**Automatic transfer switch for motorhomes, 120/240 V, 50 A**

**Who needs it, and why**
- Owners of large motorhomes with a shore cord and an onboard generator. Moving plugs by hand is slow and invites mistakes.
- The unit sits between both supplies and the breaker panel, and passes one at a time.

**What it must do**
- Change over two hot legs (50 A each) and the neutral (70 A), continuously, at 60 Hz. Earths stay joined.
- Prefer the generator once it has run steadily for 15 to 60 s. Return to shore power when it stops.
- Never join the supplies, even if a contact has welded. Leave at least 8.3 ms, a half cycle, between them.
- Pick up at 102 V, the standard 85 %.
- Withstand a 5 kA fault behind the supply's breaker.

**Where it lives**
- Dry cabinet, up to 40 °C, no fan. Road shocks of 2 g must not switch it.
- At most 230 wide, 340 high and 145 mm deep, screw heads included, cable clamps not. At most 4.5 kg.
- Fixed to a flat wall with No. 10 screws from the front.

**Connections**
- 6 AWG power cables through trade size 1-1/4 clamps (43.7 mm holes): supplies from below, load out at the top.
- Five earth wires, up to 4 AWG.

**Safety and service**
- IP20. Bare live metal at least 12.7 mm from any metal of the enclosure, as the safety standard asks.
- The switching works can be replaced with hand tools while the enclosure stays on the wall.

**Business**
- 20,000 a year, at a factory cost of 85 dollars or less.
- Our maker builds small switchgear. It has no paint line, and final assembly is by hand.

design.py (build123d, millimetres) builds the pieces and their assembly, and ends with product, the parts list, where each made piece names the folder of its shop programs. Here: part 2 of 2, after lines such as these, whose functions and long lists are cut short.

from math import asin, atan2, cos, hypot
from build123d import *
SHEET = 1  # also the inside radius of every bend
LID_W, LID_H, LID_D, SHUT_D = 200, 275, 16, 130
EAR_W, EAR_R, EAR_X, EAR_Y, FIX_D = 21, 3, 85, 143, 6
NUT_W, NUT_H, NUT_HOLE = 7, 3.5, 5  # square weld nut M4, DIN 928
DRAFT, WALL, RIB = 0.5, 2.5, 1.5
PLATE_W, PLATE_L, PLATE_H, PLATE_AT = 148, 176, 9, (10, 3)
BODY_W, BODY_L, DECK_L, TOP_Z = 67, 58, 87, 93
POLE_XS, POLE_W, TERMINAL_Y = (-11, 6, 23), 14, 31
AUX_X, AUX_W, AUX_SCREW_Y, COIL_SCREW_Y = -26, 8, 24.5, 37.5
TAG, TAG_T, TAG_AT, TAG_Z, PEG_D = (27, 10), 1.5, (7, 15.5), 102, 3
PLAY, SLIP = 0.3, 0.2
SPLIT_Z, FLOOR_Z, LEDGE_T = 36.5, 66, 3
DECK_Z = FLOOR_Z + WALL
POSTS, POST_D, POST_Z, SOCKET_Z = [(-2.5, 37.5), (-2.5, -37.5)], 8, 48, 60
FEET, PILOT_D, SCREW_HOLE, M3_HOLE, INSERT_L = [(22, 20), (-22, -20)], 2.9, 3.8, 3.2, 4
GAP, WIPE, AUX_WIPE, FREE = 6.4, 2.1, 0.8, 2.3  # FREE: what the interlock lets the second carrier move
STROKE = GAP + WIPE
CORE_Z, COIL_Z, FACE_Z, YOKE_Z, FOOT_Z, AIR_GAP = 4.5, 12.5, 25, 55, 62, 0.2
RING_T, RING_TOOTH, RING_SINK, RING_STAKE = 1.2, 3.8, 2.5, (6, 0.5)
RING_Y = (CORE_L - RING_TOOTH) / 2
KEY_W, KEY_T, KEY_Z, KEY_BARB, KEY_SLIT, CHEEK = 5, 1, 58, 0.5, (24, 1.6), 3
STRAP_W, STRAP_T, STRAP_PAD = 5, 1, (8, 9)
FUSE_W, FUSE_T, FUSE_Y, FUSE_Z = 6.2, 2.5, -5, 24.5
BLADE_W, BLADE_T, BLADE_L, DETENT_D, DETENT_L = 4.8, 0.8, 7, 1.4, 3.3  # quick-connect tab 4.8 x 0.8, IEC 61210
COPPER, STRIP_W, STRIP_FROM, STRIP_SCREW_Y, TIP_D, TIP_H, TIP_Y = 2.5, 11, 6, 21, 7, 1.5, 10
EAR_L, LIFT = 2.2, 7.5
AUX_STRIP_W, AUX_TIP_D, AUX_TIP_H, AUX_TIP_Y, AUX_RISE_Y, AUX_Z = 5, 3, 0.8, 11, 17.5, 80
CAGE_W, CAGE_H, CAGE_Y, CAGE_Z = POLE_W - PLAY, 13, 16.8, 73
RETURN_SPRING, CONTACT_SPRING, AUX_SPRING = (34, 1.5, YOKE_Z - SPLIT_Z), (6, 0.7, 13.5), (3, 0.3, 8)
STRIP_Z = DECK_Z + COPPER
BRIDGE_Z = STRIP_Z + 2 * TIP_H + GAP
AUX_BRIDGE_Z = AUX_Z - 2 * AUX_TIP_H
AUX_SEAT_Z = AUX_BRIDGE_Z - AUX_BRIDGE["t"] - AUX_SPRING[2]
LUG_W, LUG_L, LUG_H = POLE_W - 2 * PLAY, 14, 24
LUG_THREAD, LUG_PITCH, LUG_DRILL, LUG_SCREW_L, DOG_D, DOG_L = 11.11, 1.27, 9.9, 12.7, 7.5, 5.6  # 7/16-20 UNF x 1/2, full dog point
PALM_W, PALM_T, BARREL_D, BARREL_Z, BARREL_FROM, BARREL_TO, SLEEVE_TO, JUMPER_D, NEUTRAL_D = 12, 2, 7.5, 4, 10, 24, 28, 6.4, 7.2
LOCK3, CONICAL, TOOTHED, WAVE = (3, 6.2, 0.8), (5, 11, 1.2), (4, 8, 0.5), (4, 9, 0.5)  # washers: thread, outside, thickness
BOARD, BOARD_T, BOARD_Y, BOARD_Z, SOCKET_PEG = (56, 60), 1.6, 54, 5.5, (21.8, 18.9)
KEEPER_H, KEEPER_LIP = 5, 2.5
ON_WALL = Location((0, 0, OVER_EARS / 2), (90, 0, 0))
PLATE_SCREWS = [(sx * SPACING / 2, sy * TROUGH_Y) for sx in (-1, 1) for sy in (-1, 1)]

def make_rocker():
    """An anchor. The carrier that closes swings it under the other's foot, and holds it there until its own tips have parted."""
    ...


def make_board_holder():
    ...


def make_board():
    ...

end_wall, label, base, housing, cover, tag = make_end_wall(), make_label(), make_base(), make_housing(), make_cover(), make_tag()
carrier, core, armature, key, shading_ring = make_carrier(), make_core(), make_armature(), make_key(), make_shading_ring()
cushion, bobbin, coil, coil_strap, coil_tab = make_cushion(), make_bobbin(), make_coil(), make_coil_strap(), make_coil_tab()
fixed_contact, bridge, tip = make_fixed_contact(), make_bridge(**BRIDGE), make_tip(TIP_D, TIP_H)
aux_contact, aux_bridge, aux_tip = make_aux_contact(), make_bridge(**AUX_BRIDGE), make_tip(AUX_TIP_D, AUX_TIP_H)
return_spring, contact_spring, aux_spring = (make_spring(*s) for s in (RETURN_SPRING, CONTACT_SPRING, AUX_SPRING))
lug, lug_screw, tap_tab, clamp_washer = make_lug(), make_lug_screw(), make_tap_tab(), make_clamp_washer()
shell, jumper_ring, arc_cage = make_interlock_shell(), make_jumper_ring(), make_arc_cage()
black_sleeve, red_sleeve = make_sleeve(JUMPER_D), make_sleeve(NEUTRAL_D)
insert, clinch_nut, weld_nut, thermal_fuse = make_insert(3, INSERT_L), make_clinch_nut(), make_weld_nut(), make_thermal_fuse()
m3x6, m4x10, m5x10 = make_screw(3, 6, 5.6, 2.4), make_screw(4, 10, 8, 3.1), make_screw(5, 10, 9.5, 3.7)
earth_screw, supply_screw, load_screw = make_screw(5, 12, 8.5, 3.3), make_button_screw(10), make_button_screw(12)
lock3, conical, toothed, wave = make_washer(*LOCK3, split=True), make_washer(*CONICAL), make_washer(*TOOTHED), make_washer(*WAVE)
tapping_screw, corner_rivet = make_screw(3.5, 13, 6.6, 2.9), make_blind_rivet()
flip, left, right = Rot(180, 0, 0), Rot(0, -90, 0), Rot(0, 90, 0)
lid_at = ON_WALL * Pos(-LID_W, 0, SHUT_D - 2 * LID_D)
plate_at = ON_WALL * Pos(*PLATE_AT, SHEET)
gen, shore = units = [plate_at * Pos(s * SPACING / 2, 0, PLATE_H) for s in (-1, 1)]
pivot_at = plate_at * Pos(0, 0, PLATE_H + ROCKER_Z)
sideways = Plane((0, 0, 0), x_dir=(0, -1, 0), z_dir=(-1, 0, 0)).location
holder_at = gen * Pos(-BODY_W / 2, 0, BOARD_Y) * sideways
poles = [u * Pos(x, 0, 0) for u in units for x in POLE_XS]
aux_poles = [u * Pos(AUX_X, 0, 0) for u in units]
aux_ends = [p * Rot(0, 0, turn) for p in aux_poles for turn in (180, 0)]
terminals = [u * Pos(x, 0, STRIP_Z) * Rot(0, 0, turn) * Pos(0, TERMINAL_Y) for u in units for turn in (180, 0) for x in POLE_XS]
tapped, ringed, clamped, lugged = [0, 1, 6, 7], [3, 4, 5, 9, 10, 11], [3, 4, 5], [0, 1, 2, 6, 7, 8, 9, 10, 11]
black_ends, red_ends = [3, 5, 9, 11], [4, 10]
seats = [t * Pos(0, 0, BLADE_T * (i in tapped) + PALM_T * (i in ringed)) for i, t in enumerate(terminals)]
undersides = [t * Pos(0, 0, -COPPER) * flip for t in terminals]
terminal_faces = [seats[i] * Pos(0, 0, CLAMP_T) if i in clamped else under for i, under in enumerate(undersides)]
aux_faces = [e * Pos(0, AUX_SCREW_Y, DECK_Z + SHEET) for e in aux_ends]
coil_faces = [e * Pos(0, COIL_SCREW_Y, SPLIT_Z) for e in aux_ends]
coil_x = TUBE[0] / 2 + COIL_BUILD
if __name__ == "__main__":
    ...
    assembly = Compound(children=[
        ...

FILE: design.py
        *[plate_at * Pos(x, y, PLATE_H) * wave for x, y in PLATE_SCREWS],  # Plate washer
        *[plate_at * Pos(x, y, PLATE_H + WAVE[2]) * m4x10 for x, y in PLATE_SCREWS],  # Plate screw
        *[u * Pos(x, y, -WALL) * flip * tapping_screw for u in units for x, y in FEET],  # Foot screw
        *[u * base for u in units],  # Base
        *[u * Pos(0, 0, WALL) * cushion for u in units],  # Cushion
        *[u * core for u in units],  # Core
        *[u * Rot(0, 0, turn) * Pos(0, RING_Y, FACE_Z - RING_SINK) * shading_ring for u in units for turn in (180, 0)],  # Shading ring
        *[u * bobbin for u in units],  # Bobbin
        *[u * coil for u in units],  # Coil
        *[p * Pos(0, 0, SPLIT_Z - STRAP_T) * coil_strap for p in aux_poles],  # Coil strap
        *[u * Pos(-coil_x, FUSE_Y, FUSE_Z) * left * thermal_fuse for u in units],  # Thermal fuse
        *[face * Pos(0, 0, -STRAP_T) * insert for face in coil_faces],  # Coil insert
        *[face * lock3 for face in coil_faces],  # Coil washer
        *[face * Pos(0, 0, LOCK3[2]) * m3x6 for face in coil_faces],  # Coil screw
        *[u * Pos(POLE_XS[2], (WALL - BODY_L) / 2, SPLIT_Z - BLADE_T) * coil_tab for u in units],  # Coil tab
        *[u * Pos(0, 0, SPLIT_Z) * return_spring for u in units],  # Return spring
        *[u * housing for u in units],  # Housing
        *[u * Pos(x, y, POST_Z - WALL) * flip * tapping_screw for u in units for x, y in POSTS],  # Housing screw
        *[u * carrier for u in units],  # Carrier
        *[u * armature for u in units],  # Armature
        *[u * Pos(0, 0, KEY_Z - KEY_T / 2) * key for u in units],  # Armature key
        *[p * Pos(0, 0, BRIDGE_Z) * bridge for p in poles],  # Bridge
        *[p * Pos(0, y, BRIDGE_Z - TIP_H) * tip for p in poles for y in (-TIP_Y, TIP_Y)],  # Moving tip
        *[p * Pos(0, 0, BRIDGE_Z + COPPER) * contact_spring for p in poles],  # Contact spring
        *[t * Pos(0, STRIP_SCREW_Y - TERMINAL_Y, -COPPER) * insert for t in terminals],  # Insert
        *[t * Pos(0, 0, -COPPER) * fixed_contact for t in terminals],  # Fixed contact
        *[t * Pos(0, TIP_Y - TERMINAL_Y) * tip for t in terminals],  # Fixed tip
        *[t * Pos(0, STRIP_SCREW_Y - TERMINAL_Y) * m3x6 for t in terminals],  # Contact screw
        *[t * Pos(0, CAGE_Y - TERMINAL_Y, CAGE_Z + CAGE_H / 2 - STRIP_Z) * Rot(90, 0, 0) * arc_cage for t in terminals],  # Arc cage
        *[terminals[i] * tap_tab for i in tapped],  # Tap tab
        *[terminals[i] * jumper_ring for i in ringed],  # Jumper ring
        *[terminals[i] * black_sleeve for i in black_ends],  # Black sleeve
        *[terminals[i] * red_sleeve for i in red_ends],  # Red sleeve
        *[seats[i] * clamp_washer for i in clamped],  # Clamp washer
        *[seats[i] * lug for i in lugged],  # Lug
        *[seats[i] * Pos(0, 0, LUG_H + 0.5) * lug_screw for i in lugged],  # Lug screw
        *[face * conical for face in terminal_faces],  # Terminal washer
        *[terminal_faces[i] * Pos(0, 0, CONICAL[2]) * m5x10 for i in clamped],  # Terminal screw
        *[undersides[i] * clinch_nut for i in clamped],  # Terminal nut
        *[undersides[i] * Pos(0, 0, CONICAL[2]) * supply_screw for i in lugged[:6]],  # Supply screw
        *[undersides[i] * Pos(0, 0, CONICAL[2]) * load_screw for i in lugged[6:]],  # Load screw
        *[p * Pos(0, 0, AUX_BRIDGE_Z) * flip * aux_bridge for p in aux_poles],  # Aux bridge
        *[e * Pos(0, AUX_TIP_Y, AUX_BRIDGE_Z) * aux_tip for e in aux_ends],  # Aux moving tip
        *[p * Pos(0, 0, AUX_SEAT_Z) * aux_spring for p in aux_poles],  # Aux spring
        *[e * Pos(0, AUX_SCREW_Y, DECK_Z) * insert for e in aux_ends],  # Aux insert
        *[e * Pos(0, AUX_SCREW_Y, DECK_Z) * aux_contact for e in aux_ends],  # Aux contact
        *[e * Pos(0, AUX_TIP_Y, AUX_Z - AUX_TIP_H) * aux_tip for e in aux_ends],  # Aux fixed tip
        *[face * lock3 for face in aux_faces],  # Aux washer
        *[face * Pos(0, 0, LOCK3[2]) * m3x6 for face in aux_faces],  # Aux screw
        *[u * cover for u in units],  # Cover
        *[u * Pos(*TAG_AT, TAG_Z) * tag for u in units],  # Tag
        *[pivot_at * Rot(0, 0, turn) * sideways * shell for turn in (0, 180)],  # Interlock shell
        pivot_at * Rot(90, 0, 0) * make_rocker(),  # Rocker-1
        holder_at * make_board_holder(),  # Board holder-1
        holder_at * Pos(0, 0, BOARD_Z) * make_board(),  # Timer board-1
    ])

    LEFT, RIGHT, FRONT, BACK, UP, DOWN = [-1, 0, 0], [1, 0, 0], [0, -1, 0], [0, 1, 0], [0, 0, 1], [0, 0, -1]

    def at(place, x=0, y=0, z=0):
        return [round(v, 3) for v in (place * Pos(x, y, z)).position]

    def copies(piece, count, batch=0):
        return [f"{piece}-{batch * count + i + 1}" for i in range(count)]

    def put(names, way=FRONT, travel=40):
        return {"put": names if isinstance(names, list) else [names], "from": way, "travel": travel}

    def group(name, first, *steps):
        return {"group": name, "steps": [{"put": [first]}, *steps]}

    def made(material, finish, *names, folder=None, **flags):
        return {n: {"folder": folder or n.lower().replace(" ", "_"), "material": material, "finish": finish, **flags} for n in names}

    def lock_washer(d, outer, t):
        return {"bought": f"spring lock washer M{d}, DIN 127 B, {d}.1 x {outer} x {t}", "material": "zinc steel", "finish": "zinc steel"}

    def thread(d, pitch, to_z, male=True):
        return [{"male": male, "d": d, "pitch": pitch, "from": [0, 0, 0], "to": [0, 0, to_z]}]

    sleeves = dict(zip(black_ends + red_ends, copies("Black sleeve", 4) + copies("Red sleeve", 2)))
    rings, nuts = dict(zip(ringed, copies("Jumper ring", 6))), dict(zip(clamped, copies("Terminal nut", 3)))
    captive = dict(zip(lugged, copies("Supply screw", 6) + copies("Load screw", 3)))
    bodies = {"frame": ["Box-1"], "lid": ["Lid-1", "Label-1", "Label-2"], "rocker": ["Rocker-1"]}
    joins = [["Label-1", "Lid-1", "glue"], ["Label-2", "Lid-1", "glue"], ["Peel rivet-1", "Earth bar-1", "stake"],
             ["Interlock shell-1", "Interlock shell-2", "weld"],  # ultrasonic; the ridge that melts is left off the seam
             *[[nut, "Box-1", "weld"] for nut in copies("Weld nut", 4)],
             *[[rivet, f"End wall-{k + 1}", "stake"] for k in (0, 1) for rivet in copies("Corner rivet", 2, k)],
             *[[nut, f"Fixed contact-{i + 1}", "press"] for i, nut in nuts.items()],
             ["Board holder-1", "Housing-1", "snap"], ["Timer board-1", "Board holder-1", "snap"], *[[sleeves[i], rings[i], "glue"] for i in ringed]]
    joints = [{"name": "lid", "type": "turn-slide", "on": "frame", "moves": "lid", "at": at(lid_at, LID_W / 2, 0, LID_D), "axis": FRONT,
               "about": UP, "range": {"slide": [0, 40], "turn": [0, 180]}, "loose": True, "holds_by": "hand"},
              {"name": "rocker", "type": "hinge", "on": "frame", "moves": "rocker", "at": at(pivot_at), "axis": UP,
               "range": [-6, 6]}]  # until its shank meets a shell
    followers = [{"joint": "rocker", "between": ["Rocker-1", "Carrier-1", "Carrier-2"], "pushed": True}]
    stops, springs, order, harnesses = [], [], [], []

    def brazed(part, tips, way, *then):
        """Brazes the tips' silver backs to a contact, in electrodes that locate them, and gives the group's name."""
        joins.extend([t, part, "solder"] for t in tips)  # resistance-brazed with silver alloy, not soft-soldered
        order.append(group(f"tipped {part}", part, put(tips, way, 5), *then))
        return f"@tipped {part}"

    def sprung(part, tips, meets, on, spring, place, seat_z, face_z, wipe):
        """A bridge slides in its carrier, and its spring pushes it toward the fixed tip that it meets."""
        name = part.lower()
        bodies[name] = [part, *tips]
        joints.append({"name": name, "type": "slide", "on": on, "moves": name, "at": at(place, z=face_z), "axis": FRONT, "range": [0, wipe]})
        followers.append({"joint": name, "between": [tips[0], meets], "toward": 1 if face_z > seat_z else -1})
        springs.append({"copy": spring, "from": [on, at(place, z=seat_z)], "to": [name, at(place, z=face_z)]})

    for k, (name, unit) in enumerate(zip(("generator", "shore"), units)):
        n = k + 1
        bodies[name] = [f"Carrier-{n}", f"Armature-{n}", f"Armature key-{n}"]
        joints.append({"name": name, "type": "slide", "on": "frame", "moves": name, "at": at(unit, z=FLOOR_Z), "axis": BACK, "range": [0, STROKE]})
        stops += [{"joint": name, "at": 0, "between": [f"Carrier-{n}", f"Housing-{n}"]},
                  {"joint": name, "at": STROKE, "between": [f"Armature-{n}", f"Core-{n}"]}]
        springs.append({"copy": f"Return spring-{n}", "from": ["frame", at(unit, z=SPLIT_Z)], "to": [name, at(unit, z=YOKE_Z)]})
        joins += [[f"Coil-{n}", f"Bobbin-{n}", "glue"], [f"Thermal fuse-{n}", f"Coil-{n}", "glue"],  # tape and varnish
                  [f"Armature key-{n}", f"Carrier-{n}", "snap"], [f"Cover-{n}", f"Housing-{n}", "snap"],
                  [f"Tag-{n}", f"Cover-{n}", "stake"], *[[r, f"Core-{n}", "stake"] for r in copies("Shading ring", 2, k)],
                  *[[i, f"Base-{n}", "press"] for i in copies("Coil insert", 2, k)],  # all inserts are knurled and melted in
                  *[[i, f"Housing-{n}", "press"] for i in copies("Insert", 6, k) + copies("Aux insert", 2, k)]]
        own = range(6 * k, 6 * k + 6)
        steps = [put([captive[i] for i in own if i in lugged]), put([f"Terminal washer-{i + 1}" for i in own if i in lugged])]
        for i in own:
            clinch = [put(nuts[i], BACK, 5)] if i in clamped else []
            steps.append(put(brazed(f"Fixed contact-{i + 1}", [f"Fixed tip-{i + 1}"], FRONT, *clinch)))
        steps.append(put(copies("Contact screw", 6, k)))
        for i in range(3 * k, 3 * k + 3):
            part, tips, spring, face_z = f"Bridge-{i + 1}", copies("Moving tip", 2, i), f"Contact spring-{i + 1}", BRIDGE_Z + COPPER
            sprung(part, tips, f"Fixed tip-{3 * k + i + 1}", name, spring, poles[i], face_z + CONTACT_SPRING[2], face_z, WIPE)
            steps += [{"put": [brazed(part, tips, BACK)], "path": [[0, -LIFT, 0], [0, 0, 70]]}, put(spring, UP, 60)]
        part, tips, spring = f"Aux bridge-{n}", copies("Aux moving tip", 2, k), f"Aux spring-{n}"
        sprung(part, tips, f"Aux fixed tip-{2 * k + 1}", name, spring, aux_poles[k], AUX_SEAT_Z, AUX_SEAT_Z + AUX_SPRING[2], AUX_WIPE)
        steps += [{"put": [brazed(part, tips, FRONT)], "path": [[0, 4, 0], [0, 0, 70]]}, put(spring, UP, 60)]
        steps += [put(brazed(c, [t], BACK)) for c, t in zip(copies("Aux contact", 2, k), copies("Aux fixed tip", 2, k))]
        order += [group(f"core {n}", f"Core-{n}", put(copies("Shading ring", 2, k))),
                  group(f"coil {n}", f"Bobbin-{n}", {"put": [f"Coil-{n}"], "in_place": "wound"}, put(f"Thermal fuse-{n}", LEFT)),
                  group(f"cover {n}", f"Cover-{n}", put(f"Tag-{n}")),
                  group(f"carrier {n}", f"Carrier-{n}", put(f"Armature-{n}", BACK), put(f"Armature key-{n}", RIGHT, 50)),
                  group(f"head {n}", f"Housing-{n}", put(copies("Insert", 6, k) + copies("Aux insert", 2, k)), put(f"@carrier {n}", BACK, 70),
                        *steps, put(copies("Aux washer", 2, k)), put(copies("Aux screw", 2, k)), put(copies("Arc cage", 6, k)),
                        put(f"@cover {n}"), put(copies("Tap tab", 2, k)), put(copies("Lug", 3, k))),
                  group(name, f"Base-{n}", put(copies("Coil insert", 2, k)), put(f"Cushion-{n}", travel=60), put(f"@core {n}", travel=60),
                        put(f"@coil {n}", travel=60), put([f"Coil strap-{n}", f"Coil tab-{n}"]), put(copies("Coil washer", 2, k)),
                        put(copies("Coil screw", 2, k)), put(f"Return spring-{n}"), put(f"@head {n}"), put(copies("Housing screw", 2, k), BACK, 70))]

    order += [group(f"ring {i}", rings[i], put(sleeves[i], UP)) for i in ringed]
    order += [group("interlock", "Interlock shell-1", put("Rocker-1", RIGHT), put("Interlock shell-2", RIGHT)),
              group("pair", "@generator", put("@interlock", RIGHT), put("@shore", RIGHT),
                    {"put": ["Board holder-1"], "path": [[0, KEEPER_LIP + PLAY, 0], [-20, 0, 0]]},
                    *[put(f"@ring {i}") for i in ringed], put(copies("Clamp washer", 3) + copies("Lug", 3, 2)),
                    put(copies("Terminal washer", 3, 1)), put(copies("Terminal screw", 3))),
              group("switch", "Plate-1", put("@pair"), put(copies("Foot screw", 4), BACK), put("Timer board-1", LEFT),
                    put(copies("Lug screw", 9))),
              group("lid", "Lid-1", put("Label-1"), put("Label-2", BACK)),
              {"put": ["Box-1"]}, put(copies("Weld nut", 4), travel=135), put(copies("End wall", 2), travel=135),
              put(copies("Corner rivet", 2), DOWN), put(copies("Corner rivet", 2, 1), UP),
              put("Earth bar-1", travel=50), put("Bonding washer-1", LEFT), put("Bonding screw-1", LEFT), put("Peel rivet-1", LEFT),
              put(copies("Earth screw", 6)), put("@switch", travel=135), put(copies("Plate washer", 4), travel=135),
              put(copies("Plate screw", 4), travel=135), put("Lid screw-1", RIGHT), put("@lid", LEFT)]

    # Jumpers are crimped and sleeved on the bench, and go on with their rings, before lugs and clamps.
    # Control leads are pushed on tabs, or forked under the loosened M3 screws, which then stand higher than drawn
    def lead(name, after, start, end, *way, wire="AWG18 red 600 V", amps=0.2, net=None):
        harnesses.append({"name": name, "after": after, "ends": {"a": start, "b": end}, "runs": [["a", *way, "b"]],
                          "wires": [[net or name, "a.1", "b.1", wire, amps]]})

    def via(*points):
        return [at(ON_WALL, *p) for p in points]

    def ring_end(i):
        return {"on": f"Fixed contact-{i + 1}", "drawn": rings[i], "by": "ring M5", "at": at(terminals[i], 0, BARREL_TO, BARREL_Z),
                "out": UP, "fitted_in_place": True}  # the sleeve is threaded on before the ring is crimped

    def tap_end(i):
        return {"on": f"Tap tab-{tapped.index(i) + 1}", "by": "spade 4.8", "at": at(terminals[i], 0, LUG_L / 2 + 1, BLADE_T / 2), "out": DOWN}

    def screw_end(screw, i, y, z):
        return {"on": f"{screw}-{i + 1}", "by": "fork M3", "at": at(aux_ends[i], 0, y, z), "out": UP if i % 2 else DOWN, "row": FRONT}

    def aux_end(i):
        return screw_end("Aux screw", i, AUX_SCREW_Y, DECK_Z + SHEET)

    def strap_end(i):
        return screw_end("Coil screw", i, COIL_SCREW_Y, SPLIT_Z)

    def tab_end(k):
        return {"on": f"Coil tab-{k + 1}", "by": "spade 4.8", "at": at(units[k], POLE_XS[2], -BODY_L / 2 - 3, SPLIT_Z - BLADE_T / 2), "out": DOWN}

    jumpers = (("Load hot 1", "black 600 V", 50), ("Load neutral", "white silicone", 70), ("Load hot 2", "black 600 V", 50))
    for i, (net, kind, amps) in enumerate(jumpers):
        x, z = PLATE_AT[0] + POLE_XS[i], 75.5 + 9.5 * i
        lead(net, "@ring 11", ring_end(3 + i), ring_end(9 + i), 127, *via((x - 29, 81, z), (x, 91, z), (x + 29, 81, z)),
             wire=f"AWG6 {kind}", amps=amps)
    # Only the supply's breaker and the coil's thermal fuse protect the shore coil's circuit
    lead("Shore hot", "Lug screw-1", tap_end(6), aux_end(0), 140, *via((15, -67, 92), (-24, -75, 96), (-49, -65, 94)))
    lead("Shore coil", "Lug screw-1", aux_end(1), strap_end(3), 152, *via((-44, 76, 72), (-11, 93, 64), (17, 83, 56)))
    lead("Shore neutral", "Lug screw-1", tap_end(7), tab_end(1), 70, *via((70, -68, 66)))
    harnesses.append({"name": "Timer", "after": "Lug screw-1",
                      "ends": {"plug": {"board": "Timer board-1", "ref": "J1", "out": DOWN},
                               "hot": tap_end(0), "neutral": tap_end(1), "coil": strap_end(0), "return": tab_end(0)},
                      "runs": [["plug", 118, *via((-86, -66, 76), (-75, -82, 66)), "coil"],
                               ["plug", 130, *via((-74, -76, 84), (-58, -94, 84), (-45, -74, 84)), "hot"],
                               ["plug", 135, *via((-66, -77, 76), (-46, -92, 76), (-30, -74, 80)), "neutral"],
                               ["plug", 150, *via((-64, -72, 70), (-42, -90, 64), (-18, -70, 54)), "return"]],
                      "wires": [["HOT", "plug.2", "hot.1", "AWG18 black 600 V", 0.2], ["NEUTRAL", "plug.1", "neutral.1", "AWG18 white 600 V", 0.2],
                                ["FUSED", "plug.4", "coil.1", "AWG18 red 600 V", 0.2], ["COIL", "plug.3", "return.1", "AWG18 yellow 600 V", 0.2]]})
    for k, nets in enumerate((("FUSED", "COIL"), ("Shore coil", "Shore neutral"))):  # strap, thermal fuse, winding, tab
        n, u = k + 1, units[k]
        fuse_in, fuse_out = ({"on": f"Thermal fuse-{n}", "by": "lead", "out": DOWN,
                              "at": at(u, -coil_x - FUSE_T / 2, FUSE_Y - FUSE_W / 2, FUSE_Z + dz)} for dz in (2, -2))
        lead(f"Coil feed {n}", f"Coil strap-{n}", fuse_in,
             {"on": f"Coil strap-{n}", "by": "solder", "at": at(u, AUX_X, -20, SPLIT_Z - STRAP_T), "out": BACK},
             20, wire="AWG20 red PTFE", net=nets[0])
        lead(f"Coil start {n}", f"Coil strap-{n}", {"on": f"Coil-{n}", "by": "lead", "at": at(u, -coil_x, -2, 17), "out": LEFT}, fuse_out,
             25, wire="AWG20 red PTFE")
        lead(f"Coil finish {n}", f"Coil strap-{n}", {"on": f"Coil-{n}", "by": "lead", "at": at(u, coil_x, -6, 22), "out": RIGHT},
             {"on": f"Coil tab-{n}", "by": "solder", "at": at(u, POLE_XS[2], WALL + 2 - BODY_L / 2, SPLIT_Z - BLADE_T / 2), "out": UP},
             30, wire="AWG20 white PTFE", net=nets[1])

    product = {
        "name": "RV automatic transfer switch, 120/240 V, 50 A",
        "yearly": 20000,
        "pieces": {
            **made("galvanised steel DX51D", "zinc steel", "Box", "End wall", "Lid"),
            **made("PET", "white plastic", "Label"),
            **made("brass C360", "brass", "Earth bar"),
            **made("PC-ABS V0", "#c9c8cc plastic", "Plate"),
            **made("PBT-GF30 V0", "#38383a plastic", "Base", "Housing", "Cover", "Bobbin", "Rocker"),
            **made("PA6-GF30 V0", "#1c1c1d plastic", "Carrier", "Interlock shell"),
            **made("PA6 V0", "white plastic", "Board holder"),
            **made("PA6 V0", "white plastic", "Tag", set=True),
            **made("electrical steel M400-50A", "steel", "Core", "Armature"),
            **made("stainless spring steel 301", "stainless steel", "Armature key"),
            **made("copper ETP", "copper", "Shading ring", set=True),
            **made("copper ETP", "silver", "Fixed contact", "Bridge"),
            **made("copper winding", "copper", "Coil"),
            **made("foam", "black rubber", "Cushion"),  # silicone foam, for the magnet's heat
            **made("brass C260", "tin", "Coil strap", "Coil tab", "Tap tab"),
            **made("brass C260", "silver", "Aux contact", "Aux bridge"),
            **made("silver contact AgSnO2", "silver", "Moving tip", "Fixed tip", folder="tip"),
            **made("silver contact AgNi", "silver", "Aux moving tip", "Aux fixed tip", folder="aux_tip"),
            **made("stainless steel 304", "stainless steel", "Return spring", "Contact spring", "Aux spring"),
            **made("aluminium 6061-T6", "tin", "Lug"),
            **made("steel DC01", "zinc steel", "Clamp washer", "Arc cage"),
            **made("FR4", "green", "Timer board"),
            "Lid screw": {"bought": "pan head screw M4 x 8 with serrated flange, DIN 967", "material": "steel", "finish": "zinc steel",
                          "grams": 2, "threads": thread(4, 0.7, -8)},
            "Plate screw": {"bought": "ISO7045 M4x10"},
            "Plate washer": {"bought": "DIN137 M4"},
            "Weld nut": {"bought": "square weld nut M4, DIN 928", "material": "mild steel", "finish": "steel", "grams": 1,
                         "threads": thread(4, 0.7, NUT_H, male=False)},
            "Coil washer": lock_washer(*LOCK3), "Aux washer": lock_washer(*LOCK3),
            "Terminal washer": {"bought": "conical spring washer M5, DIN 6796, 5.3 x 11 x 1.2", "material": "zinc steel", "finish": "zinc steel"},
            "Bonding washer": {"bought": "serrated lock washer M4, DIN 6798 A, 4.3 x 8 x 0.5", "material": "zinc steel", "finish": "zinc steel"},
            "Thermal fuse": {"bought": "thermal fuse 130 C, 3 A 250 V, radial", "material": "bakelite", "finish": "black plastic", "grams": 0.3},
            "Bonding screw": {"bought": "ISO7045 M4x10"},
            "Earth screw": {"bought": "cheese head screw M5 x 12, ISO 7048, class 8.8, yellow zinc", "material": "steel", "finish": "brass",
                            "grams": 2.5, "threads": thread(5, 0.8, -12)},
            "Coil screw": {"bought": "ISO7045 M3x6"},
            "Aux screw": {"bought": "ISO7045 M3x6"},
            "Contact screw": {"bought": "ISO7045 M3x6"},
            "Terminal screw": {"bought": "ISO7045 M5x10"},
            "Terminal nut": {"bought": "CLINCH M5"},
            "Supply screw": {"bought": "ISO7380 M5x10"},
            "Load screw": {"bought": "ISO7380 M5x12"},
            "Foot screw": {"bought": "TAPPING 3.5x13"},
            "Housing screw": {"bought": "TAPPING 3.5x13"},
            "Insert": {"bought": "INSERT M3x4"},
            "Aux insert": {"bought": "INSERT M3x4"},
            "Coil insert": {"bought": "INSERT M3x4"},
            "Lug screw": {"bought": "socket set screw 7/16-20 UNF x 1/2, full dog point", "material": "mild steel", "finish": "zinc steel",
                          "grams": 6, "threads": thread(LUG_THREAD, LUG_PITCH, DOG_L - LUG_SCREW_L)},
            "Corner rivet": {"bought": "steel blind rivet 3.2 x 6, dome, zinc steel, grip 0.5 to 3", "material": "mild steel",
                             "finish": "zinc steel", "grams": 0.7, "set": True},
            "Peel rivet": {"bought": "peel blind rivet 5 x 20, large flange", "material": "aluminium 5052-H32",
                           "finish": "black paint", "grams": 3, "set": True},
            "Jumper ring": {"bought": "bare ring terminal 16 mm2, M5", "material": "copper", "finish": "tin", "grams": 5},
            "Black sleeve": {"bought": "glue-lined heat-shrink sleeve 9.5 x 17, black", "material": "TPE", "finish": "black rubber", "grams": 0.3},
            "Red sleeve": {"bought": "glue-lined heat-shrink sleeve 9.5 x 17, red", "material": "TPE", "finish": "#e8402e plastic", "grams": 0.3},
        },
        "bodies": bodies, "joins": joins, "joints": joints, "stops": stops, "followers": followers, "springs": springs,
        "order": order, "harnesses": harnesses,
        "show": [{"move": {"shore": STROKE}, "seconds": 0.8}, {"light": True, "seconds": 1}, {"move": {"generator": FREE - PLAY}, "seconds": 0.5},
                 {"move": {"shore": 0}, "seconds": 0.6}, {"move": {"generator": STROKE}, "seconds": 0.6},
                 {"move": {"lid.slide": 40, "lid.turn": 60}, "seconds": 0.9}, {"move": {"lid.slide": 0, "lid.turn": 130}, "seconds": 0.9},
                 {"move": {"lid.turn": 180}, "seconds": 0.7}],
        "stands": False, "mounted": ["Box-1"],
        # IP20 holds with the lid shut, the back on a wall, and clamps or blanks in the four cable holes
        "spec": {"volts": 240, "amps": 50, "hz": 60, "ka": 5, "watts_lost": 15, "cooling": "AN", "ip": 20, "grams": 3900,
                 "mates": [["Box-1", f"holes {2 * EAR_X} x {2 * EAR_Y}"], ["End wall-1", "conduit hole 1-1/4"], ["End wall-2", "conduit hole 1-1/4"],
                           ["Lug-1", "wire 6 AWG"], ["Earth bar-1", "wire 4 AWG"], ["Jumper ring-1", "lug M5"], ["Tap tab-1", "quick-connect 4.8"]],
                 "swap": {"pull": FRONT, "grip": "Plate-1", "release": "screws", "live": False, "tools": True}},
    }
